Dear design office,

Our university robotics group plays small-size robot soccer and uses the same machines for research on vision and team play. We need a new field player: a small two-wheeled robot with its own camera, which tilts, and a kicker. We expect to build about 20 a year.

It must fit the league's 180 mm cylinder, stand no more than 225 mm high and weigh no more than 1 kg. The ball is a golf ball, 42.7 mm across and 46 g, and may sit no more than 15 mm into the robot's front. The robot should reach 0.5 m/s within half a second, and a kick should add at least 0.5 m/s to the ball. The camera must look from 5° above level to 45° below, and sweep that in 0.2 s. The robot must also sense walls and other robots ahead and to both sides, out to 700 mm.

Matches are indoors on a flat field, and they are rough. The kicker gets 10 N when the robot drives flat out into a wall. Other robots run into the upper parts with 30 N, and people press down on them with 60 N.

We already own 7.2 V camcorder packs of size NP-F550 (70.8 x 38.4 x 20.5 mm, 95 g) and their chargers. One pack should last an hour of play and be changed at the field without tools.

We alter these robots all the time. We want to read their state and change settings at the field without a computer, and to take the electronics off without opening the chassis.

Our own mechanical workshop will make and assemble them. It can't make moulds or press tools, and one technician does all the assembly with hand tools.

Kind regards,
The robot soccer group

---

**1. What the game asks of the drive and the frame**

At 1 kg, reaching 0.5 m/s in 0.5 s takes 1 N. I allow another 1 N for a glide rubbing on the floor. On 52 mm wheels that is 2 N x 0.026 m / 2 = 0.026 N m per wheel. The hard cases are the knocks: 10 N on the kicker, 30 N on the camera or display, and 60 N from above.

**2. Two long gearmotors between two wheels**

A 22 mm gearmotor with encoder is 55 mm long. Two end to end need 110 mm, but the wheels' outer faces are only 93 mm apart. So the motors lie side by side, one 18.75 mm ahead of the wheel axis and one 18.75 mm behind, each reaching past the middle.

A spur stage of 30 and 45 teeth, module 0.5, bridges that offset and gears down 1.5 to 1. The motor's 320 rpm becomes 213 rpm, or π x 0.052 x 213 / 60 = 0.58 m/s. Its 0.03 N m becomes 0.045, of which I count on 0.04, against 0.026 needed.

Each drive is one milled aluminium block that holds the motor and two flanged bearings. If a hand's 60 N all lands on one side, that wheel takes 64 N with its half of the robot's weight. That acts 17.25 mm outside the outer bearing's middle and bends the 4 mm stainless axle to about 176 MPa, below the 240 MPa or so at which annealed 303 yields.

**3. The battery sets the deck height**

Lengthwise behind the motors, the pack and its contact hood would need a circle of about 182 mm. So the pack lies across the rear. Shoe and liner (3.5 mm), pack (20.5 mm) and room for a sprung latch (7 mm) make 31 mm. That is the gap between two 1.9 mm aluminium plates, and it also takes the two side sensors, 29 mm high. The front sensor stands on the top plate, in front of the left upright: between the plates, a held ball would cover it.

The pack slides in from the left. A fingertip lifts the latch, and a finger through the hood's 16 mm hole pushes the pack off its contacts.

**4. Standing without lifting a wheel**

Wheels and a rear acetal glide carry the robot. A second glide in front stops 0.6 mm short of the floor. If both touched, a small bump could take weight off the wheels. The robot pitches about 1° before the front one lands.

**5. A kick that must survive a wall**

A servo directly on the kicker's hinge would reach 44 mm from the middle and run into the camera's upright at 36 mm. The servo therefore lies on the top plate and works the hinge through a flat link, from a 15 mm arm to a 12 mm lever.

- **Speed:** the servo's 500°/s becomes at least 555°/s. The bar, 40 mm below the hinge, moves at 9.7 rad/s x 0.040 m = 0.39 m/s.
- **Torque:** the servo's 0.3 N m gives about 0.15 N m at the end of the 45° swing, where the linkage is weakest. Swinging the light flap takes about 0.01 N m, so speed limits the kick.
- **Wall:** 10 N at the bar is 0.4 N m, more than the servo can hold. After 0.8 mm the steel flap lands on the bottom plate's straight front edge, which takes the push.

The bar is 2 mm spring wire with wings swept forward. The window in the flap yields the tongue that is hemmed over the bar, and saves weight.

**6. Tilting the camera inside the robot's width**

A servo on the tilt axis would reach 66 mm from the middle, 20 mm outside the plates. It too lies on the deck and lifts a long link to a 13 mm lever.

The camera is a 60 mm ball in a half-ring cradle. It turns about its own centre, so the servo lifts almost no weight. Reaching full speed in 10 ms takes about 0.04 N m, against 0.08 rated.

A 30 N push from the side, shared by two uprights 4 mm thick and 63 mm high, gives 15 x 62.6 / 33.6 = 28 MPa at their feet. The pivot screws' heads tie both uprights to the cradle, which makes them share it.

**7. A controller that can be read and removed**

The controller stands behind the camera, with display and four keys on its rear face. It leans forward 25°. Upright, its 39 mm stub aerial would end 111 mm behind the wheel axis. Leaning, it ends at about 71 mm.

A bent 1.9 mm aluminium bracket holds the board at its foot only, so the rest stays open to probes and plugs. The camera's interface board plugs in on top. A 30 N push on its upper edge bends the bracket to 30 x 151 / 51.7 = 88 MPa.

**8. Cables and supply**

- Motor ribbons and the side sensors' leads rise through one grommet with a 34 x 10 mm opening, which passes the ribbons' plugs. The front sensor's lead runs over the kicker's servo.
- The battery leads lie in channels in the hood and have their own grommet.
- The camera's cable makes a free loop, so tilting doesn't pull on it.
- All peaks together draw about 3.7 A, below the 5 A fuse.

**Bought parts**

Gearmotors, bearings, tyres, metal-geared servos, range sensors (100 to 800 mm), camera module, display, radio, connectors, plastic pivot bushes, spring pins and screws.

**Making 20 a year without moulds or press tools**

- **Plates, straps, links, levers, bracket:** laser-cut aluminium 5052-H32, bent where needed. Holes near bends are drilled afterwards, so bending can't distort them.
- **Blocks, uprights, lugs, cradle, shoe:** milled 6061-T6. In the motor block, bearing bore and motor seat share one set-up, which fixes the gears' centre distance.
- **Axles, wheels, glides, bushes, pivot screws:** turned. Gears are turned and hobbed.
- **Camera shell, hood, latch:** printed. The latch lies on its side, so its arm bends along the layers.
- **Kicker:** laser-cut steel, hemmed over the wire bar, soldered, then blackened.

**Assembly**

1. Screw posts and battery shoe to the bottom plate.
2. Build each drive as a unit, with wheel, and fit it.
3. Add side sensors, glides and battery hood. Nuts hold the front glide.
4. Fit uprights, hinge lugs, latch and bracket to the top plate, draw the leads through its grommets, then screw it down.
5. Set the servos on their posts and strap them down.
6. Hang the kicker and pin its link. Then set the front sensor, which covers the kicker's left pivot screw, and screw it down from below, through two 5 mm holes in the bottom plate. Hang the camera and pin its link.
7. Fit controller, display, aerial and top board. Plug in the cables and slide in the pack.

To remove the controller, unplug the cables and top board, take off display and aerial, then undo two screws and two pillars. The chassis stays shut.

**Check against the brief**

| Target | Verdict |
|---|---|
| 180 mm cylinder | Met, about 178 mm at the end of the kick: from a centre 4 mm ahead of the wheel axis, the bar's tips reach √(44.4² + 76²) + 1 = 89 mm, and the battery leads no further. If the kick overran to the flap's 51° stop, the tips would reach 90 mm, so each robot is to be checked in a 180 mm ring. A 59 mm aerial would make it about 190 mm; the 39 mm one ends 20 x cos 25° = 18 mm further in. Its radio range is to be tested |
| Height 225 mm | Met, about 192 mm over the cable loop |
| Mass 1 kg | Met, 850 g estimated |
| Ball no more than 15 mm in | Met, about 10.5 mm |
| 0.5 m/s in 0.5 s | Met by calculation, 0.58 m/s, with 0.04 N m per wheel against 0.026 |
| Kick adds 0.5 m/s | Open; about 0.6 m/s estimated from the ball's bounce, but a ball already lying on the bar gets only about the bar's 0.4 m/s. That takes a faster servo or a longer servo arm, then a test |
| Tilt 5° up to 45° down in 0.2 s | Met, 10° up to 50° down, 0.11 s at full speed |
| Sensing to 700 mm, three sides | Met at the sides, 800 mm. In front the sensor looks over the held ball: its lower eye begins 42.9 + 9 - 3.5 = 48.4 mm above the floor, and the ball is 42.7 mm high. Whether it still sees the field's walls from there is to be tested |
| 10 N on the kicker | Head-on, the plate's edge takes it, but the servo's gears feel it first, so not yet shown; on one wing alone, to be tested |
| 30 N and 60 N knocks | Uprights and bracket are strong enough: 28 and 88 MPa against yields of about 240 and 160 MPa, and 60 N down on the top board's upper edge gives 60 x 64 / 51.7 = 74 MPa; screwed joints, wheel bearings, the camera's printed shell, the top board's plug, the aerial and the front sensor to be tested |
| One hour on the 7.2 V pack | To be tested; 1.5 Ah / 1.2 A = 1.25 h |
| Pack change without tools | Met |
| Settings at the field; electronics off with chassis shut | Met |
| No moulds or press tools, hand assembly | Met for the mechanical parts; the two circuit boards need a board maker. Whether the workshop can laser-cut, hob and print is to be asked |


Weak spots that stay open:

- The kicker's link is rigid, so a sharp blow reaches the servo's gears before the flap finds its stop. It needs a sprung link or a slipping servo arm.
- The controller is held only at its foot and will shake in collisions. It needs a stay to the deck, unless a shake test shows otherwise.
- There is no emergency stop, only the main switch, which like the fuse isn't in the model yet. I must ask the group whether they want a stop button.

design.py (build123d, millimetres) builds the pieces and their assembly, and ends with product, the parts list, where each made piece names the folder of its shop programs. Its other words: bodies: what moves as one, the first standing still; joins: how the copies of a body hold; joints: a tree, each at 0 in the pose drawn; after: joints that move first; holds_by: the pair that keeps a setting, or hand, or load; loose: taken away before the rest moves; loops: pins that close a linkage; couples: gears, screws, belts and cables; rolls: how it runs on the floor; cables: drawn only; order: each copy with the way it comes from, and how far; show: about six seconds of the product at work; comes_out: pulls right out; along: threaded on before the wire is fixed; beside: lies by the product; limbs: a latch, tab or flap that bends as part of its piece; yearly: how many are made in a year; spec: the ratings, loads, sizes and flows of such a product; drives: what moves each axis; tools: tool points with their payload. Part 1 of 3:

FILE: design.py
"""Two-wheeled soccer robot with a tilting ball camera and a kicker. It faces -y; its left is +x."""

from functools import cache
from math import acos, atan2, cos, degrees, dist, pi, radians, sin, sqrt, tan

from build123d import *


# Stock sheet, and holes for the screws
SHEET_THIN, SHEET, PLATE = 1.21, 1.52, 1.9
M2, M2_5, M3 = 2, 2.5, 3
M2_CLEAR, M2_5_CLEAR, M3_CLEAR = 2.4, 2.9, 3.4
M2_SINK, M2_5_SINK, M2_5_SINK_HOLE, M3_SINK = 4.48, 5.6, 3, 6.72
PITCH = {M2: 0.4, M2_5: 0.45, M3: 0.5}
CLINCH_HOLE = 4.2
LEAD_IN = 0.3
PIN_D, PIN_LENGTH, PIN_WALL, PIN_HOLE = 1.5, 8, 0.3, 6.6  # ISO 8752 spring pins line up the lugs and the uprights

# Chassis: two plates of nearly the same outline
HALF_WIDTH, REAR_Y, REAR_R = 46, 70, 5
BAY_X, BAY_Y = 13.5, -45.4  # hollow for the ball; the bottom plate's straight edge there is the kicker's back stop
HORN_Y, HORN_R = -58.5, 4
NOTCH_X, NOTCH_Y, NOTCH_R = 38.5, 28, 1
FLOOR_Z, BAY_HEIGHT = 10, 31  # top of the bottom plate; room between the plates
DECK_Z = FLOOR_Z + BAY_HEIGHT + PLATE
FLAP_NOTCH_Y = (-44.5, -46.2)
SEAT_X, SEAT_Y = 41.5, -24.5  # the top plate carries the whole foot of each upright
ARM_NOTCH_X, ARM_NOTCH_Y = 32, (-17, 0)  # room for the tilt servo's arm
CABLE_SLOT, CABLE_SLOT_Y, GROMMET_WALL = (36, 12), 28, 1  # its grommet passes a ribbon's plug
LEAD_HOLE, LEAD_HOLE_AT = 8, (-39.5, 63.5)  # for the battery's leads
POST_D, POST_X, POST_Y, POST_THREAD = 5, 10.2, -34.5, 6.5
GLIDE_D, GLIDE_RIM, GLIDE_GAP, GLIDE_Y = 22, 3, 0.6, (-35, 56)
REAR_GLIDE = FLOOR_Z - PLATE  # the robot rests on it
FRONT_GLIDE = REAR_GLIDE - GLIDE_GAP  # short of the floor, so that the wheels never lift
GLIDE_SCREW_X, GLIDE_SEAT, M2_BORE = 4.5, 4.1, 4.4

# Wheels
AXLE_Z, TYRE_D, DISC_D, WHEEL_X, WHEEL_WIDTH = 26, 52, 48, 40, 6.5
GROOVE_D, GROOVE_WIDTH = 45, 3
HUB_D, WHEEL_HUB = 10, 4

# Drives: two staggered gearmotors, each with a spur stage to its wheel
MODULE, PINION_TEETH, GEAR_TEETH, BACKLASH, PRESSURE_ANGLE = 0.5, 30, 45, 0.06, 20
MOTOR_Y = MODULE * (PINION_TEETH + GEAR_TEETH) / 2
MOTOR_D, GEARHEAD, MOTOR_CAN, ENCODER = 22, 19, 26, 10
MOTOR_BOSS_D, MOTOR_BOSS, MOTOR_PCD, MOTOR_THREAD = 10, 2, 17, 4
SHAFT_D, SHAFT_FLAT, SHAFT_LENGTH, HUB_BORE = 4, 1.5, 13.5, 4.02
MOTOR_SOCKET_AT, MOTOR_SOCKET = 32.5, (11.6, 4, 3)
BLOCK_X, BLOCK_WALL, BLOCK_DEPTH, BLOCK_END, BLOCK_HALF = 28, 5, 10, 28.5, 7.25
BLOCK_SCREWS, BLOCK_THREAD = [(25.5, -26), (21, 0)], 6
MOTOR_SCREW_SEAT = 2.3
BEARING_D, BEARING_WIDTH, BEARING_RING_D, BEARING_FLANGE_D, BEARING_FLANGE = 9, 4, 5.6, 10.3, 1
BEARING_SEAT_D, BEARING_RECESS_D = BEARING_D - 0.01, 12  # one N7 bore for two F684 bearings, whose flanges locate the axle both ways
BEARING_SPAN = BLOCK_DEPTH + BEARING_FLANGE
AXLE_X, AXLE_HEAD_D, AXLE_HEAD = BLOCK_X - BEARING_SPAN, 5.5, 1.5
AXLE_LENGTH, AXLE_ROUND = WHEEL_X + WHEEL_WIDTH - AXLE_X, BEARING_SPAN + 1
GEAR_X, GEAR_FACE, GEAR_HUB, GEAR_NOSE = 32.5, 3.5, 4, 0.5
SET_SCREW = 3

# Range sensors
SENSOR_SIDE, SENSOR_HEIGHT, SENSOR_THREAD = 14, 29, 5
SENSOR_EYES, SENSOR_EYE_D = (9, 22), 7
SENSOR_X, SENSOR_Y, SENSOR_SCREW_BACK = 23, -39, 3
FRONT_SENSOR_AT, DRIVER_HOLE = (37, -49.5), 5  # on the top plate; a screwdriver reaches its screws through the bottom plate
SENSOR_PLUG, SENSOR_PLUG_Z = (7, 3, 3.5), 27.2

# Battery: a 7.2 V camcorder pack of size NP-F550
PACK_LENGTH, PACK_WIDTH, PACK_HEIGHT, PACK_R = 70.8, 38.4, 20.5, 8
PACK_X, PACK_Y = -37.5, 49.5  # its contact end, and its middle
SHOE_BASE, LINER, LINER_WIDTH = 3, 0.5, 38  # an insulating film lies between the pack and the shoe's screws
PACK_LIFT = SHOE_BASE + LINER
PACK_Z, PACK_END, PACK_PLAY = FLOOR_Z + PACK_LIFT, PACK_X + PACK_LENGTH, 0.3
CONTACT_Y, CONTACT_Z, CONTACT_D, CONTACT_REACH = 14.5, 4.5, 2, 4.5
CONTACT_HOLE, CONTACT_AF, CONTACT_COLLAR, CONTACT_STUD = 2.6, 5, 2, 6.8  # the hexagon collar keeps the contact from turning
CONTACT_WELL_D, CONTACT_WALL, LEAD_CHANNEL = 9.5, 3.8, 3.5  # the live nuts, tags and leads lie sunk in the hood
TAG_RING, TAG_HOLE, TAG_THICK, TAG_WIDTH, TAG_LENGTH, TAG_EYE = 4.8, 2.7, 0.3, 2.5, 10, 1.2
HOOD_END, HOOD_REACH, HOOD_WALL, HOOD_HEADROOM, HOOD_FLARE = 7, 8, 1.8, 1, 1
HOOD_SCREW_Y, HOOD_PILOT, HOOD_PILOT_DEPTH = 7, 2.3, 9
PUSH_HOLE_D, PUSH_HOLE_Z = 16, 13  # a finger pushes the pack off its contacts
SHOE_X, SHOE_SCREW = (PACK_X + HOOD_REACH + 0.5, -PACK_X), (25, 41)
SHOE_RAIL, SHOE_RAIL_HEIGHT, SHOE_FLARE = 1.3, 2.5, (4, 0.7)
# A sprung latch under the top plate drops behind the pack; a fingertip lifts it
LATCH_Y, LATCH_WIDTH, LATCH_ROOT, LATCH_TIP_X, LATCH_SCREW_X, LATCH_PILOT = 54, 20, (-20, -6), 44, (-17, -9), 1.8
LATCH_THICK, LATCH_TIP, LATCH_GAP, LATCH_PAD, LATCH_BARB, LATCH_LAND, LATCH_RAMP, LATCH_LIFT = 2.6, 1.7, 0.8, 6, 2.2, 1, 28, 3.8

# Servos: mini size, lying on their sides under straps
SERVO_LENGTH, SERVO_WIDTH, SERVO_AXIS, SERVO_UP, SERVO_DOWN, SERVO_R = 29, 14, 7, 5.5, 20, 1.5
SERVO_EARS, SERVO_EAR, SERVO_COLLAR_D, SERVO_COLLAR, SPLINE_D, SPLINE_TOP = 39, 2, 10, 1, 4.8, 9.5
SERVO_LEAD_Z, EAR_PITCH, EAR_HOLE = -16.5, 34.5, 2.2
SERVO_POST, SERVO_POST_FLAT, SPIGOT_HOLE, SPIGOT, SPIGOT_PLAY = 10.5, 1.8, 3, 1.8, 0.03  # a post at each ear locates the servo
ARM_R, ARM_THICK, ARM_TOP, ARM_HUB_D, ARM_TIP_D = 15, 2, 10.5, 8, 5.5
SERVO_Y, SERVO_Z = 3.5, DECK_Z + SERVO_WIDTH / 2
SERVO_MID_Y = SERVO_Y + SERVO_AXIS - SERVO_LENGTH / 2
STRAP_WIDTH, STRAP_FOOT, STRAP_PLAY = 12, 9.2, 0.3
STRAP_SCREW_X, STRAP_SCREW_Y, STRAP_SCREW_ASIDE = 19.6, SERVO_LENGTH / 2 + 6, 3
PAD_LENGTH, PAD_FREE, PAD_SQUEEZE = 26, 2.5, 0.8  # the strap presses the servo down through it with 80 N

# Links and their pins
LINK_WIDTH, LINK_BORE, LINK_PLAY = 7, 4, 0.09
BUSH_FLANGE_D, BUSH_FLANGE, BUSH_BORE, BUSH_SHOULDER, RUNNING_PLAY = 5.5, 1, 2.1, SHEET + 2 * LINK_PLAY, 0.04
PIVOT_D, PIVOT_THREAD, PIVOT_HEAD_D, PIVOT_HEAD, PIVOT_RECESS_D, SLOT_WIDTH, SLOT_DEPTH = 4, 5, 6.5, 1.3, 7, 0.8, 0.8
PIVOT_BUSH_D, PIVOT_BUSH, PIVOT_FLANGE_D, PIVOT_FLANGE, END_PLAY = 5.5, 3.25, 9.5, 0.75, 0.1  # flanged plastic bush in an H7 bore
PIVOT_GAP = PIVOT_FLANGE + END_PLAY

# Kicker
KICK_Y, KICK_Z, KICK_RANGE = -42.5, 52.5, 45
BARREL_D, BARREL_HALF, BARREL_FLATS, BARREL_SCREW_X, BARREL_THREAD = 8, 14, 6.8, 3.5, 6
CHEEK = 4  # thickness of lugs and uprights
LUG_WIDTH, LUG_FOOT, LUG_FOOT_THICK, LUG_SCREW = 9, 11, 2.5, 7.3
LUG_PINS = (-2.9, 2.9)
LUG_X = BARREL_HALF + PIVOT_GAP
KICK_LEVER_R, KICK_LEVER_BACK, KICK_ARM_X, KICK_ARM_LEAN = 12, 12, 4, 25
KICK_LEVER_X = KICK_ARM_X + ARM_THICK + BUSH_SHOULDER
FLAP_WIDTH, FLAP_FRONT, FLAP_BACK, FLAP_DROP = 24, 5.2, 4.5, 44
TAIL, TAIL_RISE = 7, 30  # the flap's tail lands on the top plate at 51 degrees, well short of the linkage's dead point
WINDOW_WIDTH, WINDOW_DROP, WINDOW_R, HEM_RELIEF_R = 16, (10.5, 40.4), 2.5, 0.8
BAR_D, BAR_DROP, BAR_HALF, BAR_WING, BAR_SWEEP, BAR_RISE, BAR_R = 2, 39.6, 8.5, 37.5, 17, 17, 10
HEM_WIDTH, HEM_R, HEM_LEG = 12, BAR_D / 2 + 0.03, 3.6  # a tongue from the window is folded over the bar

# Camera and its cradle
TILT_Y, TILT_Z, TILT, TILT_UP, TILT_DOWN = -32, 105.5, 27, 10, 50
BALL_R, BALL_WALL, SEAM, LENS_HOLE_D = 30, 2, 0.3, 20
MIC_D, MIC_ROWS, MIC_START, MIC_STEP = 1, 5, 14, 7.5
RELIEF_AT, RELIEF_WAY = 65, 37  # degrees back from the camera's top: where the cable leaves, and which way
RELIEF_D, RELIEF_TIP_D, RELIEF_LENGTH, RELIEF_RIBS, CAMERA_CABLE_D = 9.5, 6.5, 15, 6, 3.4
RELIEF_SEAT, RELIEF_NECK_D, RELIEF_NECK, RELIEF_FLANGE_D, RELIEF_FLANGE = -3, 5.5, 2.5, 8, 1.5
IMAGER_SIDE, IMAGER_Y, PCB, SHELL_PLAY = 32, -5, 1.6, 0.15
KEEL_WIDTH, KEEL_Z, RAIL_WIDTH, RAIL_Z = 7, 16, 7, 14.5
SHELL_BOSS_D, SHELL_SEAT, SHELL_BORE, SHELL_PILOT, SHELL_CLEAR = 9, 3, 5, 1.7, 2.5
DOWEL_D, DOWEL_HOLE, DOWEL_LENGTH, DOWELS = 2, 2.1, 8, [(0, -22), (IMAGER_Y - PCB / 2, 21.5)]
INSERT_D, INSERT_LENGTH, INSERT_SUNK, INSERT_HOLE = 4, 4, 0.3, 6
LENS_FRONT, LENS_D, GLASS_D = 26.5, 19.4, 8
CRADLE_R, CRADLE_WIDTH, CRADLE_TOP, CRADLE_SCREW_ANGLE = 35.5, 9, 5.5, 40
TILT_LEVER_R, TILT_LEVER_HOLE, TILT_ARM_RISE = 13, 3.2, 7
TILT_LEVER_HEEL, TILT_LEVER_SCREW = 8.4, 5.2
UPRIGHT_X, UPRIGHT_WIDTH = CRADLE_R + PIVOT_GAP, 13
UPRIGHT_SCREWS, UPRIGHT_PINS, UPRIGHT_THREAD = (-2.15, 2.15), (-4.95, 4.95), 5.5

# Controller: u runs to the robot's right, v up the board, n out of its rear face
LEAN, BOARD_Y, BOARD_Z = 25, 57.5, 44.5
BOARD_HALF, BOARD_HEIGHT, BOARD_THICK, BOARD_HOLE, BOARD_SCREW_V = 44, 104, 2, 2.7, 9.5
BOARD_TAB, BOARD_TAB_V = 5, (89.5, 100.5)
PILLAR_U, PILLAR_V, PILLAR, PILLAR_AF, PILLAR_STUD, PILLAR_THREAD = 39, (18.5, 88.5), 11, 5, 6, 5
STANDOFF, STANDOFF_THREAD = 6, 4.5
BRACKET_HALF, BRACKET_TOP_V, BRACKET_FOOT_Y, BRACKET_SCREW = 43, 23.5, 35.5, (31, 40.5)
LCD_MARGIN, LCD_BEZEL, LCD_WINDOW, LCD_DEPTH, LCD_V = 3, (78, 58), (63, 44), 6.4, 52.5
LCD_N, BEZEL_TAB, BEZEL_TAB_PITCH = BOARD_THICK + PILLAR, (3, 1.5, 0.8), 22
LCD_GLASS, LCD_GASKET = (76, 56), 2.6
LCD_HEADER, HEADER_PITCH, HEADER_PINS = (-17.5, 18.5), 2.54, (10, 2)
HEADER_SOCKET, HEADER_PIN, HEADER_PIN_LENGTH = 8.5, 0.64, 6  # standard 2.54 header and socket strip
KEY_PITCH, KEY_V, KEY_BASE, KEY_CAP, KEY_NOTCH_D, KEY_NOTCH = 12.5, 8, (12, 12, 6), (9, 11, 3), 5, 1.2
KEY_LEGS = (5, 12.5)  # the four legs of a 12 mm key switch
KEYS = [(KEY_PITCH * (k - 1.5), KEY_V) for k in range(4)]
AERIAL_D, AERIAL_CAP_D, AERIAL_CAP, AERIAL_LENGTH, AERIAL_STEM = 10, 11.5, 15, 39, 3
RADIO_AT, RADIO_SIZE, RADIO_ROWS, RADIO_STAND = (-1, 79), (33, 23), 30.48, 7.5
# D-subs to IEC 60807-3: ways -> flange length, screw spacing, socket shell length
DSUB = {25: (53, 47.04, 38.38), 9: (30.8, 24.99, 16.33)}
DSUB_HEIGHT, DSUB_DEPTH, DSUB_FLANGE, DSUB_SHELL, DSUB_NOSE, DSUB_MATED = 12.5, 11.6, 0.8, 7.9, 6, 6.7
DSUB_PITCH, DSUB_ROWS, DSUB_TAIL_D, DSUB_TAIL, DSUB_TAIL_HOLE = 2.77, (7.7, 10.54), 0.6, 3.2, 1
DSUB_FOOT, DSUB_LOCK_HOLE, DSUB_LOCK_BACK = 2.5, 3.2, sum(DSUB_ROWS) / 2
DB25_U, DB9_U = 17.5, -28
TOP_BOARD_WIDTH, TOP_BOARD_V = 40, (115, 152)
TOP_PLUG_V = BOARD_HEIGHT + 2 * DSUB_FLANGE + DSUB_MATED
# Keyed connectors: length, width, height of the socket, and how far the plug stands out of it
RIBBON_SOCKET, SERVO_SOCKET, SENSOR_SOCKET = (17.8, 8.9, 8, 6), (9.9, 5.7, 7, 3), (9.9, 4.5, 6, 2)
POWER_SOCKET, TAP_SOCKET, CAMERA_SOCKET = (7.4, 5.7, 8, 4), (5.9, 4.5, 6, 8), (13.9, 6, 7, 8)
POWER_PITCH, BOOT_D, BOOT_TIP_D, BOOT = 3, 4.6, 3.8, 8
SERVO_PITCH, TAP_PITCH, CAMERA_PITCH, CAMERA_PAIRS = 2.5, 2, 2, 6
SOCKET_WALL, SOCKET_FLOOR, SOCKET_KEY = 0.8, 2, 1.5
RIBBON_AT, SERVO_AT = [(30, 75), (30, 51)], [(-32, 30), (32, 30)]
SENSOR_AT = [(-32, 79 - 8 * k) for k in range(3)]
POWER_AT, TAP_AT, CAMERA_AT = (30.5, 7), (46.5, 95), (DB25_U + TOP_BOARD_WIDTH / 2 - 7, 133)

GOLF_D, GOLF_AT, GOLF_REACH = 42.7, (-11, -118), 46
DIMPLES, DIMPLE_R, DIMPLE_DEPTH = 250, 5, 0.4

UP, DOWN = (Align.CENTER, Align.CENTER, Align.MIN), (Align.CENTER, Align.CENTER, Align.MAX)


def polar(r, angle, centre=(0, 0)):
    return (centre[0] + r * cos(radians(angle)), centre[1] + r * sin(radians(angle)))


# The pins of the two linkages, as (y, z)
KICK_LEVER_PIN = (KICK_Y, KICK_Z + KICK_LEVER_R)
KICK_ARM_PIN = polar(ARM_R, 90 + KICK_ARM_LEAN, (SERVO_Y, SERVO_Z))
TILT_LEVER_PIN = polar(TILT_LEVER_R, TILT, (TILT_Y, TILT_Z))
TILT_ARM_PIN = polar(ARM_R, 180 - TILT_ARM_RISE, (SERVO_Y, SERVO_Z))
KICK_LINK, TILT_LINK = dist(KICK_LEVER_PIN, KICK_ARM_PIN), dist(TILT_LEVER_PIN, TILT_ARM_PIN)
SERVO_X = (KICK_ARM_X + ARM_TOP, ARM_TOP - CRADLE_R)  # kicker, tilt
STRAP_X = [s * STRAP_SCREW_X + STRAP_SCREW_ASIDE for s in (1, -1)]

# Screws through the plates, as (x, y)
BLOCK_HOLES = [(s * x, s * y) for s in (1, -1) for x, y in BLOCK_SCREWS]
POST_HOLES = [(s * POST_X, POST_Y) for s in (1, -1)]
GLIDE_HOLES = [(s * GLIDE_SCREW_X, y) for y in GLIDE_Y for s in (1, -1)]
SENSOR_HOLES = [(s * (SENSOR_X - SENSOR_SCREW_BACK), SENSOR_Y + t * GLIDE_SCREW_X) for s in (1, -1) for t in (1, -1)]
FRONT_SENSOR_HOLES = [(FRONT_SENSOR_AT[0] + s * GLIDE_SCREW_X, FRONT_SENSOR_AT[1] + SENSOR_SCREW_BACK) for s in (1, -1)]
HOOD_HOLES = [(PACK_X - HOOD_END / 2, PACK_Y + s * HOOD_SCREW_Y) for s in (1, -1)]
SHOE_HOLES = [(s * SHOE_SCREW[0], SHOE_SCREW[1]) for s in (1, -1)]
LATCH_HOLES = [(x, LATCH_Y) for x in LATCH_SCREW_X]
UPRIGHT_HOLES = [(s * (UPRIGHT_X + CHEEK / 2), TILT_Y + y) for s in (1, -1) for y in UPRIGHT_SCREWS]
LUG_HOLES = [(s * (LUG_X + LUG_SCREW), KICK_Y) for s in (1, -1)]
PIN_HOLES = [(s * (x + CHEEK / 2), y + at) for x, y, pins in ((LUG_X, KICK_Y, LUG_PINS), (UPRIGHT_X, TILT_Y, UPRIGHT_PINS)) for s in (1, -1) for at in pins]
SPIGOT_HOLES = [(x - SERVO_EAR - SERVO_POST_FLAT, SERVO_MID_Y + s * EAR_PITCH / 2) for x in SERVO_X for s in (1, -1)]
STRAP_HOLES = [(x - STRAP_SCREW_ASIDE, SERVO_MID_Y + s * STRAP_SCREW_Y) for x in STRAP_X for s in (1, -1)]
BRACKET_HOLES = [(s * BRACKET_SCREW[0], BRACKET_SCREW[1]) for s in (1, -1)]
# Screws through the controller, as (u, v)
BOARD_SCREWS = [(s * PILLAR_U, BOARD_SCREW_V) for s in (1, -1)]
PILLARS = [(s * PILLAR_U, v) for v in PILLAR_V for s in (1, -1)]
STANDOFFS = BOARD_SCREWS + PILLARS[:2]
PORT_LOCKS = [(u + s * DSUB[ways][1] / 2, BOARD_HEIGHT - DSUB_LOCK_BACK) for u, ways in ((DB25_U, 25), (DB9_U, 9)) for s in (1, -1)]

BOARD_PLANE = Plane((0, BOARD_Y, BOARD_Z), x_dir=(-1, 0, 0), z_dir=(0, cos(radians(LEAN)), sin(radians(LEAN))))
# The outer corner of the controller bracket, where its foot and its flange would meet
BRACKET_CORNER_Y = BOARD_Y - STANDOFF / cos(radians(LEAN)) + (BOARD_Z - DECK_Z) * tan(radians(LEAN))
BRACKET_CORNER_V = (DECK_Z - BOARD_Z + STANDOFF * sin(radians(LEAN))) / cos(radians(LEAN))


def rounded_outline(corners):
    """A face through corners (x, y, radius)."""
    with BuildSketch() as outline:
        Polygon(*[c[:2] for c in corners], align=None)
        for x, y, r in corners:
            if r:
                fillet(outline.vertices().sort_by_distance((x, y, 0))[0], r)
    return outline.sketch


def bent_section(path, thickness):
    """The section of a strip whose right-hand face follows path, bent with an inner radius of one thickness."""
    points = [Vector(*p) for p in path]
    normals = [(b - a).normalized().rotate(Axis.Z, 90) for a, b in zip(points, points[1:])]
    right, left = [(*path[0], 0)], [(*tuple(points[0] + normals[0] * thickness)[:2], 0)]
    for p, a, b in zip(points[1:], normals, normals[1:]):
        turns_left = a.cross(b).Z > 0
        right.append((p.X, p.Y, thickness * (2 if turns_left else 1)))
        left.append((*tuple(p + (a + b) * (thickness / (1 + a.dot(b))))[:2], thickness * (1 if turns_left else 2)))
    return rounded_outline([*right, (*path[-1], 0), (*tuple(points[-1] + normals[-1] * thickness)[:2], 0), *left[::-1]])


def bore_mouths(part, d):
    """The round edges of a bore along z, lowest first."""
    return part.edges().filter_by(GeomType.CIRCLE).filter_by(lambda e: abs(2 * e.radius - d) < 1e-3).sort_by(Axis.Z)


def gear_outline(teeth):
    """Involute teeth, the first one centred on +x."""
    pitch_r = MODULE * teeth / 2
    base_r, root_r, tip_r = pitch_r * cos(radians(PRESSURE_ANGLE)), pitch_r - 1.25 * MODULE, pitch_r + MODULE
    involute = lambda r: tan(acos(base_r / r)) - acos(base_r / r)
    half = lambda r: degrees((pi * MODULE / 2 - BACKLASH) / (2 * pitch_r) + involute(pitch_r) - involute(max(r, base_r)))
    with BuildSketch() as outline:
        with BuildLine():
            for k in range(teeth):
                mid, step = 360 * k / teeth, 360 / teeth
                for s in (-1, 1):
                    ThreePointArc(*[polar(r, mid + s * half(r)) for r in (root_r, pitch_r, tip_r)])
                ThreePointArc(*[polar(tip_r, mid + s * half(tip_r)) for s in (-1, 0, 1)])
                ThreePointArc(polar(root_r, mid + half(root_r)), polar(root_r, mid + step / 2), polar(root_r, mid + step - half(root_r)))
        make_face()
    return outline.sketch


def turned_section(points):
    """Half the section of a round piece, from (radius, z)."""
    with BuildSketch(Plane.XZ) as section:
        Polygon(*points, align=None)
    return section.sketch


def d_outline(length, height):
    """The D of a D-sub shell, its long side toward +y."""
    slant = height * tan(radians(10))
    return rounded_outline([(s * (length / 2 + 0.4 - slant * (t < 0)), t * height / 2, 2.4) for s, t in ((1, -1), (1, 1), (-1, 1), (-1, -1))])


# ---------------------------------------------------------------- chassis


def plate_corners(bay, seat, right_notch=()):
    front = [*bay, (HALF_WIDTH, HORN_Y, HORN_R), *[(x, y, NOTCH_R) for x, y in ((HALF_WIDTH, -NOTCH_Y), *seat)]]
    rear = [(NOTCH_X, NOTCH_Y, NOTCH_R), (HALF_WIDTH, NOTCH_Y, NOTCH_R), (HALF_WIDTH, REAR_Y, REAR_R)]
    return front + rear + [(-x, y, r) for x, y, r in (*front, *right_notch, *rear)[::-1]]


def bottom_plate_outline():
    return rounded_outline(plate_corners([(BAY_X, BAY_Y, NOTCH_R)], [(NOTCH_X, -NOTCH_Y)]))


def top_plate_outline():
    flap_notch = [(BAY_X, y, 0.5) for y in FLAP_NOTCH_Y]
    arm_notch = [(x, y, NOTCH_R) for x, y in ((NOTCH_X, ARM_NOTCH_Y[0]), (ARM_NOTCH_X, ARM_NOTCH_Y[0]), (ARM_NOTCH_X, ARM_NOTCH_Y[1]), (NOTCH_X, ARM_NOTCH_Y[1]))]
    return rounded_outline(plate_corners(flap_notch, [(SEAT_X, -NOTCH_Y), (SEAT_X, SEAT_Y), (NOTCH_X, SEAT_Y)], arm_notch))


def make_bottom_plate():
    with BuildPart() as plate:
        extrude(bottom_plate_outline(), PLATE, dir=(0, 0, 1))
        for holes, d in ((BLOCK_HOLES, M2_5_CLEAR), (GLIDE_HOLES + SENSOR_HOLES + SHOE_HOLES, M2_CLEAR), (HOOD_HOLES, M3_CLEAR), (FRONT_SENSOR_HOLES, DRIVER_HOLE)):
            with Locations(*holes):
                Hole(d / 2)
        with Locations(*[Location((x, y, 0), (180, 0, 0)) for x, y in POST_HOLES]):
            CounterSinkHole(M2_5_SINK_HOLE / 2, M2_5_SINK / 2, counter_sink_angle=90)
    return plate.part


def make_top_plate():
    with BuildPart() as plate:
        extrude(top_plate_outline(), PLATE, dir=(0, 0, 1))
        with BuildSketch():
            with Locations((0, CABLE_SLOT_Y)):
                SlotOverall(*CABLE_SLOT)
        extrude(amount=PLATE, mode=Mode.SUBTRACT)
        for holes, d in ((PIN_HOLES, PIN_D), (UPRIGHT_HOLES + LATCH_HOLES + FRONT_SENSOR_HOLES, M2_CLEAR), (BRACKET_HOLES, M2_5_CLEAR), (SPIGOT_HOLES, SPIGOT_HOLE),
                         (LUG_HOLES + STRAP_HOLES, CLINCH_HOLE), ([LEAD_HOLE_AT], LEAD_HOLE)):
            with Locations(*holes):
                Hole(d / 2)
        with Locations(*[(x, y, PLATE) for x, y in BLOCK_HOLES + POST_HOLES]):
            CounterSinkHole(M2_5_SINK_HOLE / 2, M2_5_SINK / 2, counter_sink_angle=90)
    return plate.part


def make_grommet():
    with BuildPart() as grommet:
        with BuildSketch(Plane.XY.offset(-GROMMET_WALL), Plane.XY.offset(PLATE)):
            SlotOverall(*[size + 2 * GROMMET_WALL for size in CABLE_SLOT])
        extrude(amount=GROMMET_WALL)
        with BuildSketch():
            SlotOverall(*CABLE_SLOT)
        extrude(amount=PLATE)
        with BuildSketch():
            SlotOverall(*[size - 2 * GROMMET_WALL for size in CABLE_SLOT])
        extrude(amount=2 * PLATE, both=True, mode=Mode.SUBTRACT)
    return grommet.part


def make_lead_grommet():
    with BuildPart() as grommet:
        with BuildSketch(Plane.XY.offset(-GROMMET_WALL), Plane.XY.offset(PLATE)):
            Circle(LEAD_HOLE / 2 + GROMMET_WALL)
        extrude(amount=GROMMET_WALL)
        Cylinder(LEAD_HOLE / 2, PLATE, align=UP)
        Hole(LEAD_HOLE / 2 - GROMMET_WALL)
    return grommet.part


def make_post():
    with BuildPart() as post:
        Cylinder(POST_D / 2, BAY_HEIGHT, align=UP)
        chamfer(post.edges().filter_by(GeomType.CIRCLE), LEAD_IN)
        with Locations((0, 0, BAY_HEIGHT), Location((0, 0, 0), (180, 0, 0))):
            add(tapped_hole(M2_5, POST_THREAD), mode=Mode.SUBTRACT)
    return post.part


def drill_depth(size, thread):
    """The core drill goes on under a blind thread."""
    return thread + 2 * PITCH[size]


@cache
def tapped_hole(size, thread):
    """A blind tapped hole that runs down from z = 0, with its core hole and the drill's point."""
    core, depth = (size - PITCH[size]) / 2, drill_depth(size, thread)
    with BuildPart(mode=Mode.PRIVATE) as hole:
        revolve(turned_section([(0, 0), (size / 2, 0), (size / 2, -thread), (core, -thread), (core, -depth), (0, -depth - 0.6 * core)]), Axis.Z)
    return hole.part


def glide(height):
    """The dome points to +z."""
    with BuildPart() as dome:
        with BuildSketch(Plane.XZ):
            with BuildLine():
                Polyline((0, height), (0, 0), (GLIDE_D / 2, 0), (GLIDE_D / 2, GLIDE_RIM))
                TangentArc((0, height), (GLIDE_D / 2, GLIDE_RIM), tangent=(1, 0))
            make_face()
        revolve(axis=Axis.Z)
        with Locations((GLIDE_SCREW_X, 0, height), (-GLIDE_SCREW_X, 0, height)):
            CounterBoreHole(M2_CLEAR / 2, M2_BORE / 2, height - GLIDE_SEAT)
    return dome.part


def make_front_glide():
    return glide(FRONT_GLIDE)


def make_rear_glide():
    return glide(REAR_GLIDE)


# ---------------------------------------------------------------- drives


def make_motor_block():
    """The axle runs along z, the outer face is z = 0, x points to the robot's rear and y up."""
    low, high = FLOOR_Z - AXLE_Z, FLOOR_Z + BAY_HEIGHT - AXLE_Z
    with BuildPart() as block:
        with BuildSketch():
            with Locations((-BLOCK_END, low)):
                Rectangle(BLOCK_END + BLOCK_HALF, BAY_HEIGHT, align=Align.MIN)
        extrude(amount=-BLOCK_WALL)
        with Locations((0, (low + high) / 2)):
            Box(2 * BLOCK_HALF, BAY_HEIGHT, BLOCK_DEPTH, align=DOWN)
        CounterBoreHole(BEARING_SEAT_D / 2, BEARING_RECESS_D / 2, BEARING_FLANGE)
        chamfer(bore_mouths(block, BEARING_SEAT_D), LEAD_IN)
        with Locations((-MOTOR_Y, 0)):
            Hole(MOTOR_BOSS_D / 2)
            with Locations((0, MOTOR_PCD / 2), (0, -MOTOR_PCD / 2)):
                CounterBoreHole(M2_CLEAR / 2, M2_BORE / 2, MOTOR_SCREW_SEAT)
        chamfer(bore_mouths(block, MOTOR_BOSS_D)[-1], LEAD_IN)
        with Locations(*[Location((y, level, x - BLOCK_X), (turn, 0, 0)) for x, y in BLOCK_SCREWS for level, turn in ((low, 90), (high, -90))]):
            add(tapped_hole(M2_5, BLOCK_THREAD), mode=Mode.SUBTRACT)
    return block.part


AXLE_SECTION = [(0, -AXLE_HEAD), (AXLE_HEAD_D / 2, -AXLE_HEAD), (AXLE_HEAD_D / 2, 0), (SHAFT_D / 2, 0),
                (SHAFT_D / 2, AXLE_LENGTH - LEAD_IN), (SHAFT_D / 2 - LEAD_IN, AXLE_LENGTH), (0, AXLE_LENGTH)]


def make_axle():
    """The flat for the set screws looks to +y."""
    with BuildPart() as axle:
        revolve(turned_section(AXLE_SECTION), Axis.Z)
        with Locations((0, SHAFT_FLAT, AXLE_ROUND)):
            Box(SHAFT_D, SHAFT_D, AXLE_LENGTH, align=(Align.CENTER, Align.MIN, Align.MIN), mode=Mode.SUBTRACT)
    return axle.part


def spur_gear(teeth, nose):
    """Teeth from z = 0 up, the hub below, its set screw toward +y."""
    with BuildPart() as gear:
        extrude(gear_outline(teeth), GEAR_FACE)
        Cylinder(HUB_D / 2, GEAR_HUB, align=DOWN)
        if nose:  # bears on the inner ring of the bearing
            Cylinder(AXLE_HEAD_D / 2, GEAR_HUB + nose, align=DOWN)
        Hole(HUB_BORE / 2)
        chamfer(bore_mouths(gear, HUB_BORE)[0], LEAD_IN)
        with Locations(Location((0, 0, -GEAR_HUB / 2), (-90, 0, 0))):
            Cylinder(M2_5 / 2, HUB_D / 2, align=UP, mode=Mode.SUBTRACT)
    return gear.part


def make_pinion():
    return spur_gear(PINION_TEETH, 0)


def make_wheel_gear():
    return spur_gear(GEAR_TEETH, GEAR_NOSE)


GROOVE_Z = ((WHEEL_WIDTH - GROOVE_WIDTH) / 2, (WHEEL_WIDTH + GROOVE_WIDTH) / 2)


def make_wheel():
    with BuildPart() as wheel:
        Cylinder(DISC_D / 2, WHEEL_WIDTH, align=UP)
        chamfer(wheel.edges().filter_by(GeomType.CIRCLE), LEAD_IN)
        with BuildSketch(Plane.XY.offset(GROOVE_Z[0])):
            Circle(DISC_D / 2)
            Circle(GROOVE_D / 2, mode=Mode.SUBTRACT)
        extrude(amount=GROOVE_WIDTH, mode=Mode.SUBTRACT)
        Cylinder(HUB_D / 2, WHEEL_HUB, align=DOWN)
        Hole(HUB_BORE / 2)
        chamfer(bore_mouths(wheel, HUB_BORE)[0], LEAD_IN)
        with Locations(Location((0, 0, -WHEEL_HUB / 2), (-90, 0, 0))):
            Cylinder(M2_5 / 2, HUB_D / 2, align=UP, mode=Mode.SUBTRACT)
    return wheel.part


def make_tyre():
    with BuildPart() as tyre:
        Cylinder(TYRE_D / 2, WHEEL_WIDTH, align=UP)
        fillet(tyre.edges().filter_by(GeomType.CIRCLE), 0.8)
        Hole(DISC_D / 2)
        with BuildSketch(Plane.XY.offset(GROOVE_Z[0])):
            Circle(DISC_D / 2)
            Circle(GROOVE_D / 2, mode=Mode.SUBTRACT)
        extrude(amount=GROOVE_WIDTH)
    return tyre.part


MOTOR_HOLES = [polar(MOTOR_PCD / 2, 90 * k) for k in range(4)]


def make_gearhead():
    with BuildPart() as head:
        Cylinder(MOTOR_D / 2, GEARHEAD, align=DOWN)
        chamfer(head.edges().filter_by(GeomType.CIRCLE), 0.4)
        Cylinder(MOTOR_BOSS_D / 2 - 0.01, MOTOR_BOSS, align=UP)
        with Locations(*MOTOR_HOLES):
            Cylinder(M2 / 2, MOTOR_THREAD, align=DOWN, mode=Mode.SUBTRACT)
        Cylinder(SHAFT_D / 2 + 0.05, 2 * MOTOR_THREAD, mode=Mode.SUBTRACT)
    return head.part


def make_motor_can():
    """With the socket of its ribbon toward +x."""
    with BuildPart() as can:
        with Locations((0, 0, -GEARHEAD)):
            Cylinder(MOTOR_D / 2 - 0.1, MOTOR_CAN, align=DOWN)
        with Locations((MOTOR_D / 2, 0, -MOTOR_SOCKET_AT)):
            Box(MOTOR_SOCKET[2], MOTOR_SOCKET[1], MOTOR_SOCKET[0])
    return can.part


def make_encoder():
    with BuildPart() as cap:
        with Locations((0, 0, -GEARHEAD - MOTOR_CAN)):
            Cylinder(MOTOR_D / 2, ENCODER, align=DOWN)
        fillet(cap.edges().group_by(Axis.Z)[0], 0.8)
    return cap.part


def make_motor_shaft():
    with BuildPart() as shaft:
        with Locations((0, 0, -MOTOR_THREAD)):
            Cylinder(SHAFT_D / 2, SHAFT_LENGTH + MOTOR_THREAD, align=UP)
        chamfer(shaft.edges().group_by(Axis.Z)[-1], LEAD_IN)
        with Locations((0, SHAFT_FLAT, BLOCK_WALL)):
            Box(SHAFT_D, SHAFT_D, SHAFT_LENGTH, align=(Align.CENTER, Align.MIN, Align.MIN), mode=Mode.SUBTRACT)
    return shaft.part


def make_outer_ring():
    with BuildPart() as ring:
        Cylinder(BEARING_D / 2, BEARING_WIDTH, align=UP)
        Cylinder(BEARING_FLANGE_D / 2, BEARING_FLANGE, align=UP)
        Hole(BEARING_RING_D / 2 + 0.05)
    return ring.part


def make_ring(bore, outside, width):
    with BuildPart() as ring:
        Cylinder(outside / 2, width, align=UP)
        Hole(bore / 2)
    return ring.part


# ---------------------------------------------------------------- sensors and battery

SENSOR_SCREWS = [(s * GLIDE_SCREW_X, SENSOR_SCREW_BACK) for s in (1, -1)]


def make_range_sensor():
    """It looks to -y; the plug of its lead is on its back."""
    with BuildPart() as sensor:
        Box(SENSOR_SIDE, SENSOR_SIDE, SENSOR_HEIGHT, align=UP)
        chamfer(sensor.edges().filter_by(Axis.Z), 0.5)
        with BuildSketch(Plane.XZ.offset(SENSOR_SIDE / 2)):
            with Locations((0, SENSOR_HEIGHT / 2 + 1)):
                RectangleRounded(SENSOR_SIDE - 4, SENSOR_HEIGHT - 5, 1)
        extrude(amount=-2, mode=Mode.SUBTRACT)
        with Locations((0, SENSOR_SIDE / 2 + SENSOR_PLUG[1] / 2, SENSOR_PLUG_Z)):
            Box(*SENSOR_PLUG)
        with Locations(*SENSOR_SCREWS):
            Cylinder(M2 / 2, SENSOR_THREAD, align=UP, mode=Mode.SUBTRACT)
    return sensor.part


def make_sensor_lens():
    with BuildPart() as lens:
        with BuildSketch(Plane.XZ):
            with BuildLine():
                Polyline((0, 1.8), (0, 0), (SENSOR_EYE_D / 2, 0), (SENSOR_EYE_D / 2, 0.5))
                TangentArc((0, 1.8), (SENSOR_EYE_D / 2, 0.5), tangent=(1, 0))
            make_face()
        revolve(axis=Axis.Z)
    return lens.part


def pack_outline(beside=0.0, above=0.0, below=0.0):
    half, top = PACK_WIDTH / 2 + beside, PACK_HEIGHT + above
    return rounded_outline([(-half, -below, 0), (half, -below, 0), (half, top, PACK_R + beside), (-half, top, PACK_R + beside)])


CONTACTS = [(s * CONTACT_Y, CONTACT_Z) for s in (1, -1)]


def make_battery():
    """z runs along the pack from its contact end, y is up."""
    with BuildPart() as pack:
        extrude(pack_outline(), PACK_LENGTH)
        chamfer(pack.edges().group_by(Axis.Z)[0] + pack.edges().group_by(Axis.Z)[-1], 0.6)
        with Locations(*CONTACTS):
            Cylinder(CONTACT_D / 2, CONTACT_REACH + 1, align=UP, mode=Mode.SUBTRACT)
    return pack.part


def make_battery_hood():
    """In the pack's coordinates: it takes the pack's contact end."""
    with BuildPart() as hood:
        with BuildSketch(Plane.XY.offset(-HOOD_END)):
            add(pack_outline(PACK_PLAY + HOOD_WALL, HOOD_HEADROOM + HOOD_WALL, PACK_LIFT))
        extrude(amount=HOOD_END + HOOD_REACH)
        extrude(pack_outline(PACK_PLAY, HOOD_HEADROOM, PACK_LIFT), HOOD_REACH, mode=Mode.SUBTRACT)
        chamfer(hood.edges(Select.LAST).group_by(Axis.Z)[-1].filter_by_position(Axis.Y, 0, PACK_HEIGHT + HOOD_HEADROOM), HOOD_FLARE)
        with BuildSketch():
            with Locations(*CONTACTS):
                RegularPolygon(CONTACT_AF / 2 + 0.15, 6, major_radius=False)
        extrude(amount=-CONTACT_COLLAR, mode=Mode.SUBTRACT)
        with BuildSketch(Plane.XY.offset(-CONTACT_WALL)):
            with Locations(*CONTACTS):
                Circle(CONTACT_WELL_D / 2)
                Rectangle(LEAD_CHANNEL, PACK_HEIGHT, align=(Align.CENTER, Align.MIN))
        extrude(amount=-HOOD_END, mode=Mode.SUBTRACT)
        with Locations(*CONTACTS):
            Hole(CONTACT_HOLE / 2, HOOD_END)
        with Locations((0, PUSH_HOLE_Z)):
            Hole(PUSH_HOLE_D / 2, HOOD_END)
        with Locations(*[Location((s * HOOD_SCREW_Y, -PACK_LIFT, -HOOD_END / 2), (-90, 0, 0)) for s in (1, -1)]):
            Cylinder(HOOD_PILOT / 2, HOOD_PILOT_DEPTH, align=UP, mode=Mode.SUBTRACT)
    return hood.part


def make_battery_contact():
    with BuildPart() as pin:
        Cylinder(CONTACT_D / 2, CONTACT_REACH, align=UP)
        chamfer(pin.edges().group_by(Axis.Z)[-1], 0.4)
        with BuildSketch():
            RegularPolygon(CONTACT_AF / 2, 6, major_radius=False)
        extrude(amount=-CONTACT_COLLAR)
        Cylinder(M2_5 / 2, CONTACT_STUD, align=DOWN)
    return pin.part


def make_solder_tag():
    """Its tail points to +x."""
    with BuildPart() as tag:
        with BuildSketch():
            Circle(TAG_RING / 2)
            SlotOverall(TAG_LENGTH, TAG_WIDTH, align=(Align.MIN, Align.CENTER))
            Circle(TAG_HOLE / 2, mode=Mode.SUBTRACT)
            with Locations((TAG_LENGTH - TAG_WIDTH / 2, 0)):
                Circle(TAG_EYE / 2, mode=Mode.SUBTRACT)
        extrude(amount=TAG_THICK)
    return tag.part


SHOE_HALF, SHOE_HEIGHT = PACK_WIDTH / 2 + PACK_PLAY, PACK_LIFT + SHOE_RAIL_HEIGHT
SHOE_FLANK = [(SHOE_X[0], SHOE_HALF), (SHOE_X[1] - SHOE_FLARE[0], SHOE_HALF), (SHOE_X[1], SHOE_HALF + SHOE_FLARE[1])]


def shoe_outline(width=2 * (SHOE_HALF + SHOE_RAIL)):
    with BuildSketch() as outline:
        with Locations((SHOE_X[0], 0)):
            Rectangle(SHOE_X[1] - SHOE_X[0], width, align=(Align.MIN, Align.CENTER))
    return outline.sketch


def make_battery_shoe():
    """The pack slides in along x, between two rails with a flared mouth."""
    with BuildPart() as shoe:
        extrude(shoe_outline(), SHOE_HEIGHT)
        with BuildSketch(Plane.XY.offset(SHOE_BASE)):
            Polygon(*[(x, -y) for x, y in SHOE_FLANK], *SHOE_FLANK[::-1], align=None)
        extrude(amount=SHOE_HEIGHT, mode=Mode.SUBTRACT)
        with Locations(*[(x, y - PACK_Y) for x, y in SHOE_HOLES + GLIDE_HOLES[2:]]):
            Hole(M2 / 2)
    return shoe.part


def make_shoe_liner():
    with BuildPart() as liner:
        extrude(shoe_outline(LINER_WIDTH), LINER)
    return liner.part


PACK_TOP, UNDER_DECK_Z = PACK_Z + PACK_HEIGHT, DECK_Z - PLATE
LATCH_Z, BARB_X = PACK_TOP + LATCH_GAP, PACK_END + 0.2


def make_battery_latch():
    """In the robot's coordinates. Its pad keeps the pack down, and its barb keeps it on the contacts."""
    pad_x, pad_z, barb_z, top = BARB_X - LATCH_PAD, PACK_TOP + 0.1, PACK_TOP - LATCH_BARB, LATCH_Z + LATCH_THICK
    ramp_x = BARB_X + LATCH_LAND + (LATCH_Z - barb_z) / tan(radians(LATCH_RAMP))
    side = rounded_outline([(LATCH_ROOT[0], UNDER_DECK_Z, 0), (LATCH_ROOT[0], LATCH_Z, 0), (pad_x - 2, LATCH_Z, 0), (pad_x, pad_z, 0), (BARB_X, pad_z, 0), (BARB_X, barb_z, 0),
                            (BARB_X + LATCH_LAND, barb_z, 0), (ramp_x, LATCH_Z, 0), (LATCH_TIP_X, LATCH_Z, 0.6), (LATCH_TIP_X, LATCH_Z + LATCH_TIP, 0.6), (BARB_X, top, 0),
                            (LATCH_ROOT[1], top, 1.5), (LATCH_ROOT[1], UNDER_DECK_Z, 0)])
    with BuildPart() as latch:
        with BuildSketch(Plane.XZ.offset(-LATCH_Y)):
            add(side)
        extrude(amount=LATCH_WIDTH / 2, both=True)
        with Locations(*[(x, y, UNDER_DECK_Z) for x, y in LATCH_HOLES]):
            Hole(LATCH_PILOT / 2)
    return latch.part


# ---------------------------------------------------------------- servos and linkages


def make_servo_case():
    """The ears' underside is z = 0, the output lies on z, the lead leaves at +x."""
    mid = SERVO_AXIS - SERVO_LENGTH / 2
    with BuildPart() as case:
        with BuildSketch(Plane.XY.offset(-SERVO_DOWN)):
            with Locations((mid, 0)):
                RectangleRounded(SERVO_LENGTH, SERVO_WIDTH, SERVO_R)
        extrude(amount=SERVO_DOWN + SERVO_UP)
        chamfer(case.edges().group_by(Axis.Z)[0] + case.edges().group_by(Axis.Z)[-1], 0.5)
        with BuildSketch(Plane.XY.offset(5 - SERVO_DOWN), Plane.XY.offset(-2)):  # seams of floor and lid
            with Locations((mid, 0)):
                Rectangle(SERVO_LENGTH, SERVO_WIDTH)
                RectangleRounded(SERVO_LENGTH - 0.5, SERVO_WIDTH - 0.5, SERVO_R, mode=Mode.SUBTRACT)
        extrude(amount=0.3, mode=Mode.SUBTRACT)
        with BuildSketch():
            with Locations((mid, 0)):
                RectangleRounded(SERVO_EARS, SERVO_WIDTH - 1, SERVO_R)
                with GridLocations(EAR_PITCH, 0, 2, 1):
                    Circle(EAR_HOLE / 2, mode=Mode.SUBTRACT)
        extrude(amount=SERVO_EAR)
        with Locations((0, 0, SERVO_UP)):
            Cylinder(SERVO_COLLAR_D / 2, SERVO_COLLAR, align=UP)
        with Locations((0, 0, SERVO_UP + SERVO_COLLAR)):
            Hole(SPLINE_D / 2 + 0.05, 3)
        with Locations((mid, 0, -SERVO_DOWN)):  # the four case screws
            with GridLocations(SERVO_LENGTH - 5, SERVO_WIDTH - 5, 2, 2):
                Cylinder(1.4, 0.8, align=UP, mode=Mode.SUBTRACT)
    return case.part


def make_servo_output():
    with BuildPart() as output:
        with Locations((0, 0, SPLINE_TOP)):
            Cylinder(SPLINE_D / 2, SPLINE_TOP - SERVO_UP - SERVO_COLLAR + 3, align=DOWN)
            with PolarLocations(SPLINE_D / 2, 12):
                Box(0.5, 0.5, 2.5, align=DOWN, mode=Mode.SUBTRACT)
    return output.part


def make_servo_arm():
    """It points to +x."""
    with BuildPart() as arm:
        with BuildSketch(Plane.XY.offset(ARM_TOP - ARM_THICK)):
            Circle(ARM_HUB_D / 2)
            with Locations((ARM_R, 0)):
                Circle(ARM_TIP_D / 2)
            Polygon((0, -ARM_HUB_D / 2), (ARM_R, -ARM_TIP_D / 2), (ARM_R, ARM_TIP_D / 2), (0, ARM_HUB_D / 2), align=None)
            with Locations((ARM_R, 0)):
                Circle(M2 / 2, mode=Mode.SUBTRACT)
        extrude(amount=ARM_THICK)
        with Locations((0, 0, ARM_TOP)):
            Cylinder(ARM_HUB_D / 2, ARM_THICK + 1.5, align=DOWN)
            Cylinder(1.9, 1.2, align=UP)  # head of the arm's screw
        with Locations((0, 0, ARM_TOP + 1.2)):
            Box(2.4, 0.5, 1.4, mode=Mode.SUBTRACT)
            Box(0.5, 2.4, 1.4, mode=Mode.SUBTRACT)
        add(make_servo_output(), mode=Mode.SUBTRACT)
    return arm.part


def make_servo_post():
    """Its spigot stands in the top plate, and a servo's ear is screwed to its flat, which looks to +x."""
    with BuildPart() as post:
        Cylinder(POST_D / 2, SERVO_POST, align=UP)
        Cylinder((SPIGOT_HOLE - SPIGOT_PLAY) / 2, SPIGOT, align=DOWN)
        chamfer(post.edges().group_by(Axis.Z)[0], LEAD_IN)
        with Locations((SERVO_POST_FLAT, 0, 0)):
            Box(POST_D, POST_D, SERVO_POST, align=(Align.MIN, Align.CENTER, Align.MIN), mode=Mode.SUBTRACT)
        with Locations(Location((0, 0, SERVO_WIDTH / 2), (0, 90, 0))):
            Cylinder(M2 / 2, POST_D, mode=Mode.SUBTRACT)
    return post.part


STRAP_HALF, STRAP_HEIGHT = SERVO_LENGTH / 2 + STRAP_PLAY, SERVO_WIDTH + PAD_FREE - PAD_SQUEEZE
STRAP_PATH = [(-STRAP_HALF - STRAP_FOOT, 0), (-STRAP_HALF, 0), (-STRAP_HALF, STRAP_HEIGHT), (STRAP_HALF, STRAP_HEIGHT), (STRAP_HALF, 0), (STRAP_HALF + STRAP_FOOT, 0)]


def make_servo_strap():
    with BuildPart() as strap:
        with BuildSketch(Plane.XZ):
            add(bent_section(STRAP_PATH, SHEET_THIN))
        extrude(amount=STRAP_WIDTH / 2, both=True)
        with Locations((STRAP_SCREW_Y, STRAP_SCREW_ASIDE), (-STRAP_SCREW_Y, STRAP_SCREW_ASIDE)):
            Hole(M2_5_CLEAR / 2)
    return strap.part


def make_servo_pad():
    """At its free thickness, under the strap's top."""
    with BuildPart() as pad:
        with Locations((0, 0, STRAP_HEIGHT)):
            Box(PAD_LENGTH, STRAP_WIDTH, PAD_FREE, align=DOWN)
    return pad.part


def link_outline(length, width=LINK_WIDTH):
    with BuildSketch() as outline:
        with Locations((length / 2, 0)):
            SlotCenterToCenter(length, width)
    return outline.sketch


def link(length):
    with BuildPart() as strip:
        extrude(link_outline(length), SHEET)
        with Locations((0, 0), (length, 0)):
            Hole(LINK_BORE / 2)
    return strip.part


def make_kicker_link():
    return link(KICK_LINK)


def make_tilt_link():
    return link(TILT_LINK)


BUSH_D, BUSH_LENGTH = LINK_BORE - RUNNING_PLAY, BUSH_SHOULDER + BUSH_FLANGE
PIVOT_R, PIVOT_JOURNAL, UNDERCUT = (PIVOT_D - RUNNING_PLAY) / 2, PIVOT_GAP + PIVOT_BUSH + END_PLAY, (2.2, 0.9)
PIVOT_TOP = PIVOT_JOURNAL + PIVOT_HEAD


def make_link_bush():
    """A screw clamps it to the lever, and the link runs on it."""
    with BuildPart() as bush:
        Cylinder(BUSH_D / 2, BUSH_LENGTH, align=UP)
        with Locations((0, 0, BUSH_SHOULDER)):
            Cylinder(BUSH_FLANGE_D / 2, BUSH_FLANGE, align=UP)
        with Locations((0, 0, BUSH_LENGTH)):
            CounterSinkHole(BUSH_BORE / 2, M2_SINK / 2, counter_sink_angle=90)
    return bush.part

def make_pivot_screw():
    """Its head ties the cheek to the axis, so that both cheeks share a push from the side."""
    with BuildPart() as screw:
        Cylinder(PIVOT_R, PIVOT_JOURNAL, align=UP)
        with Locations((0, 0, PIVOT_JOURNAL)):
            Cylinder(PIVOT_HEAD_D / 2, PIVOT_HEAD, align=UP)
        Cylinder(UNDERCUT[0] / 2, UNDERCUT[1], align=DOWN)
        with Locations((0, 0, -UNDERCUT[1])):
            Cylinder(M3 / 2, PIVOT_THREAD - UNDERCUT[1], align=DOWN)
        chamfer(screw.edges().group_by(Axis.Z)[0], LEAD_IN)
        with Locations((0, 0, PIVOT_TOP)):
            Box(PIVOT_HEAD_D, SLOT_WIDTH, SLOT_DEPTH, align=DOWN, mode=Mode.SUBTRACT)
    return screw.part


def make_pivot_bush():
    """Its flange seats on the cheek at z = 0."""
    with BuildPart() as bush:
        Cylinder(PIVOT_BUSH_D / 2, PIVOT_BUSH, align=DOWN)
        chamfer(bush.edges().group_by(Axis.Z)[0], LEAD_IN)
        Cylinder(PIVOT_FLANGE_D / 2, PIVOT_FLANGE, align=UP)
        Hole(PIVOT_D / 2)
    return bush.part


# ---------------------------------------------------------------- kicker


def cheek_outline(width, height):
    """Round about the pivot at the origin, square at its foot."""
    with BuildSketch() as outline:
        Circle(width / 2)
        Rectangle(width, height, align=(Align.CENTER, Align.MAX))
    return outline.sketch


LUG_HEIGHT, UPRIGHT_HEIGHT = KICK_Z - DECK_Z, TILT_Z - DECK_Z
FLAP_PATH = [polar(TAIL, TAIL_RISE, (FLAP_BACK, -BARREL_FLATS / 2)), (FLAP_BACK, -BARREL_FLATS / 2), (-FLAP_FRONT, -BARREL_FLATS / 2), (-FLAP_FRONT, -FLAP_DROP)]
KICK_LEVER_PATH = [(-KICK_LEVER_BACK, BARREL_FLATS / 2), (KICK_LEVER_X + SHEET, BARREL_FLATS / 2), (KICK_LEVER_X + SHEET, KICK_LEVER_R)]
BAR_AT = (-FLAP_FRONT - HEM_R, -BAR_DROP)


def make_hinge_lug():
    """The pivot runs along z, outward; y is up."""
    with BuildPart() as lug:
        extrude(cheek_outline(LUG_WIDTH, LUG_HEIGHT), CHEEK)
        with Locations((0, -LUG_HEIGHT)):
            Box(LUG_WIDTH, LUG_FOOT_THICK, LUG_FOOT, align=(Align.CENTER, Align.MIN, Align.MIN))
        with Locations((0, 0, CHEEK)):
            CounterBoreHole(PIVOT_BUSH_D / 2, PIVOT_RECESS_D / 2, CHEEK - PIVOT_BUSH)
        chamfer(bore_mouths(lug, PIVOT_BUSH_D)[0], LEAD_IN)
        with Locations(*[Location((x, -LUG_HEIGHT, CHEEK / 2), (90, 0, 0)) for x in LUG_PINS]):
            Hole(PIN_D / 2, PIN_HOLE)
        with Locations(Location((0, -LUG_HEIGHT, LUG_SCREW), (-90, 0, 0))):
            Cylinder(M2_5_CLEAR / 2, LUG_FOOT_THICK, align=UP, mode=Mode.SUBTRACT)
    return lug.part


def make_hinge_barrel():
    with BuildPart() as barrel:
        Cylinder(BARREL_D / 2, 2 * BARREL_HALF)
        Box(BARREL_D, BARREL_FLATS, 2 * BARREL_HALF, mode=Mode.INTERSECT)
        with Locations((0, 0, BARREL_HALF), Location((0, 0, -BARREL_HALF), (180, 0, 0))):
            add(tapped_hole(M3, BARREL_THREAD), mode=Mode.SUBTRACT)
        with Locations(*[Location((0, 0, s * BARREL_SCREW_X), (90, 0, 0)) for s in (1, -1)]):
            Cylinder(M2 / 2, BARREL_D, mode=Mode.SUBTRACT)
    return barrel.part


def window_outline():
    """Across the flap and down from the hinge: it makes the flap lighter, and the hem's root stands in its lower edge."""
    top, bottom = (-drop for drop in WINDOW_DROP)
    side = [(HEM_WIDTH / 2, -BAR_DROP, 0), (HEM_WIDTH / 2, bottom, HEM_RELIEF_R - 0.1), (WINDOW_WIDTH / 2, bottom, HEM_RELIEF_R), (WINDOW_WIDTH / 2, top, WINDOW_R)]
    return rounded_outline(side + [(-x, z, r) for x, z, r in side[::-1]])


def make_kicker_flap():
    """The hinge runs along x through the origin."""
    with BuildPart() as flap:
        with BuildSketch(Plane.YZ):
            add(bent_section(FLAP_PATH, SHEET))
        extrude(amount=FLAP_WIDTH / 2, both=True)
        with BuildSketch(Plane.XZ):
            add(window_outline())
        extrude(amount=FLAP_FRONT, mode=Mode.SUBTRACT)
        with BuildSketch(Plane.YZ):  # the hem round the bar
            with Locations(BAR_AT):
                Circle(HEM_R + SHEET)
                Circle(HEM_R, mode=Mode.SUBTRACT)
                Rectangle(2 * FLAP_FRONT, FLAP_FRONT, align=(Align.CENTER, Align.MAX), mode=Mode.SUBTRACT)
            with Locations((BAR_AT[0] - HEM_R, BAR_AT[1])):
                Rectangle(SHEET, HEM_LEG, align=Align.MAX)
        extrude(amount=HEM_WIDTH / 2, both=True)
        with Locations(*[(s * BARREL_SCREW_X, 0, 0) for s in (1, -1)]):
            Hole(M2_CLEAR / 2, BARREL_D)
    return flap.part


def make_kicker_bar():
    tip = polar(BAR_WING, -BAR_SWEEP, (BAR_HALF, 0))
    with BuildPart() as bar:
        with BuildLine() as path:
            FilletPolyline((-tip[0], tip[1]), (-BAR_HALF, 0), (BAR_HALF, 0), tip, radius=BAR_R)
        with BuildSketch(Plane(path.line @ 0, z_dir=path.line % 0)):
            Circle(BAR_D / 2)
        sweep()
    return bar.part


def make_kicker_lever():
    """The hinge runs along x through the origin."""
    with BuildPart() as lever:
        with BuildSketch(Plane.XZ):
            add(bent_section(KICK_LEVER_PATH, SHEET))
        extrude(amount=LINK_WIDTH / 2, both=True)
        with Locations(Location((KICK_LEVER_X, 0, KICK_LEVER_R), (0, 90, 0))):
            Cylinder(LINK_WIDTH / 2, SHEET, align=UP)
            Cylinder(M2 / 2, SHEET, align=UP, mode=Mode.SUBTRACT)
        with Locations((BARREL_SCREW_X, 0, 0), (-BARREL_SCREW_X, 0, 0)):
            Hole(M2_CLEAR / 2)
    return lever.part


# ---------------------------------------------------------------- camera


def make_upright():
    """The pivot runs along z, outward; y is up."""
    with BuildPart() as upright:
        extrude(cheek_outline(UPRIGHT_WIDTH, UPRIGHT_HEIGHT), CHEEK)
        with Locations((0, 0, CHEEK)):
            CounterBoreHole(PIVOT_BUSH_D / 2, PIVOT_RECESS_D / 2, CHEEK - PIVOT_BUSH)
        chamfer(bore_mouths(upright, PIVOT_BUSH_D)[0], LEAD_IN)
        with Locations(*[Location((x, -UPRIGHT_HEIGHT, CHEEK / 2), (90, 0, 0)) for x in UPRIGHT_PINS]):
            Hole(PIN_D / 2, PIN_HOLE)
        with Locations(*[Location((x, -UPRIGHT_HEIGHT, CHEEK / 2), (90, 0, 0)) for x in UPRIGHT_SCREWS]):
            add(tapped_hole(M2, UPRIGHT_THREAD), mode=Mode.SUBTRACT)
    return upright.part
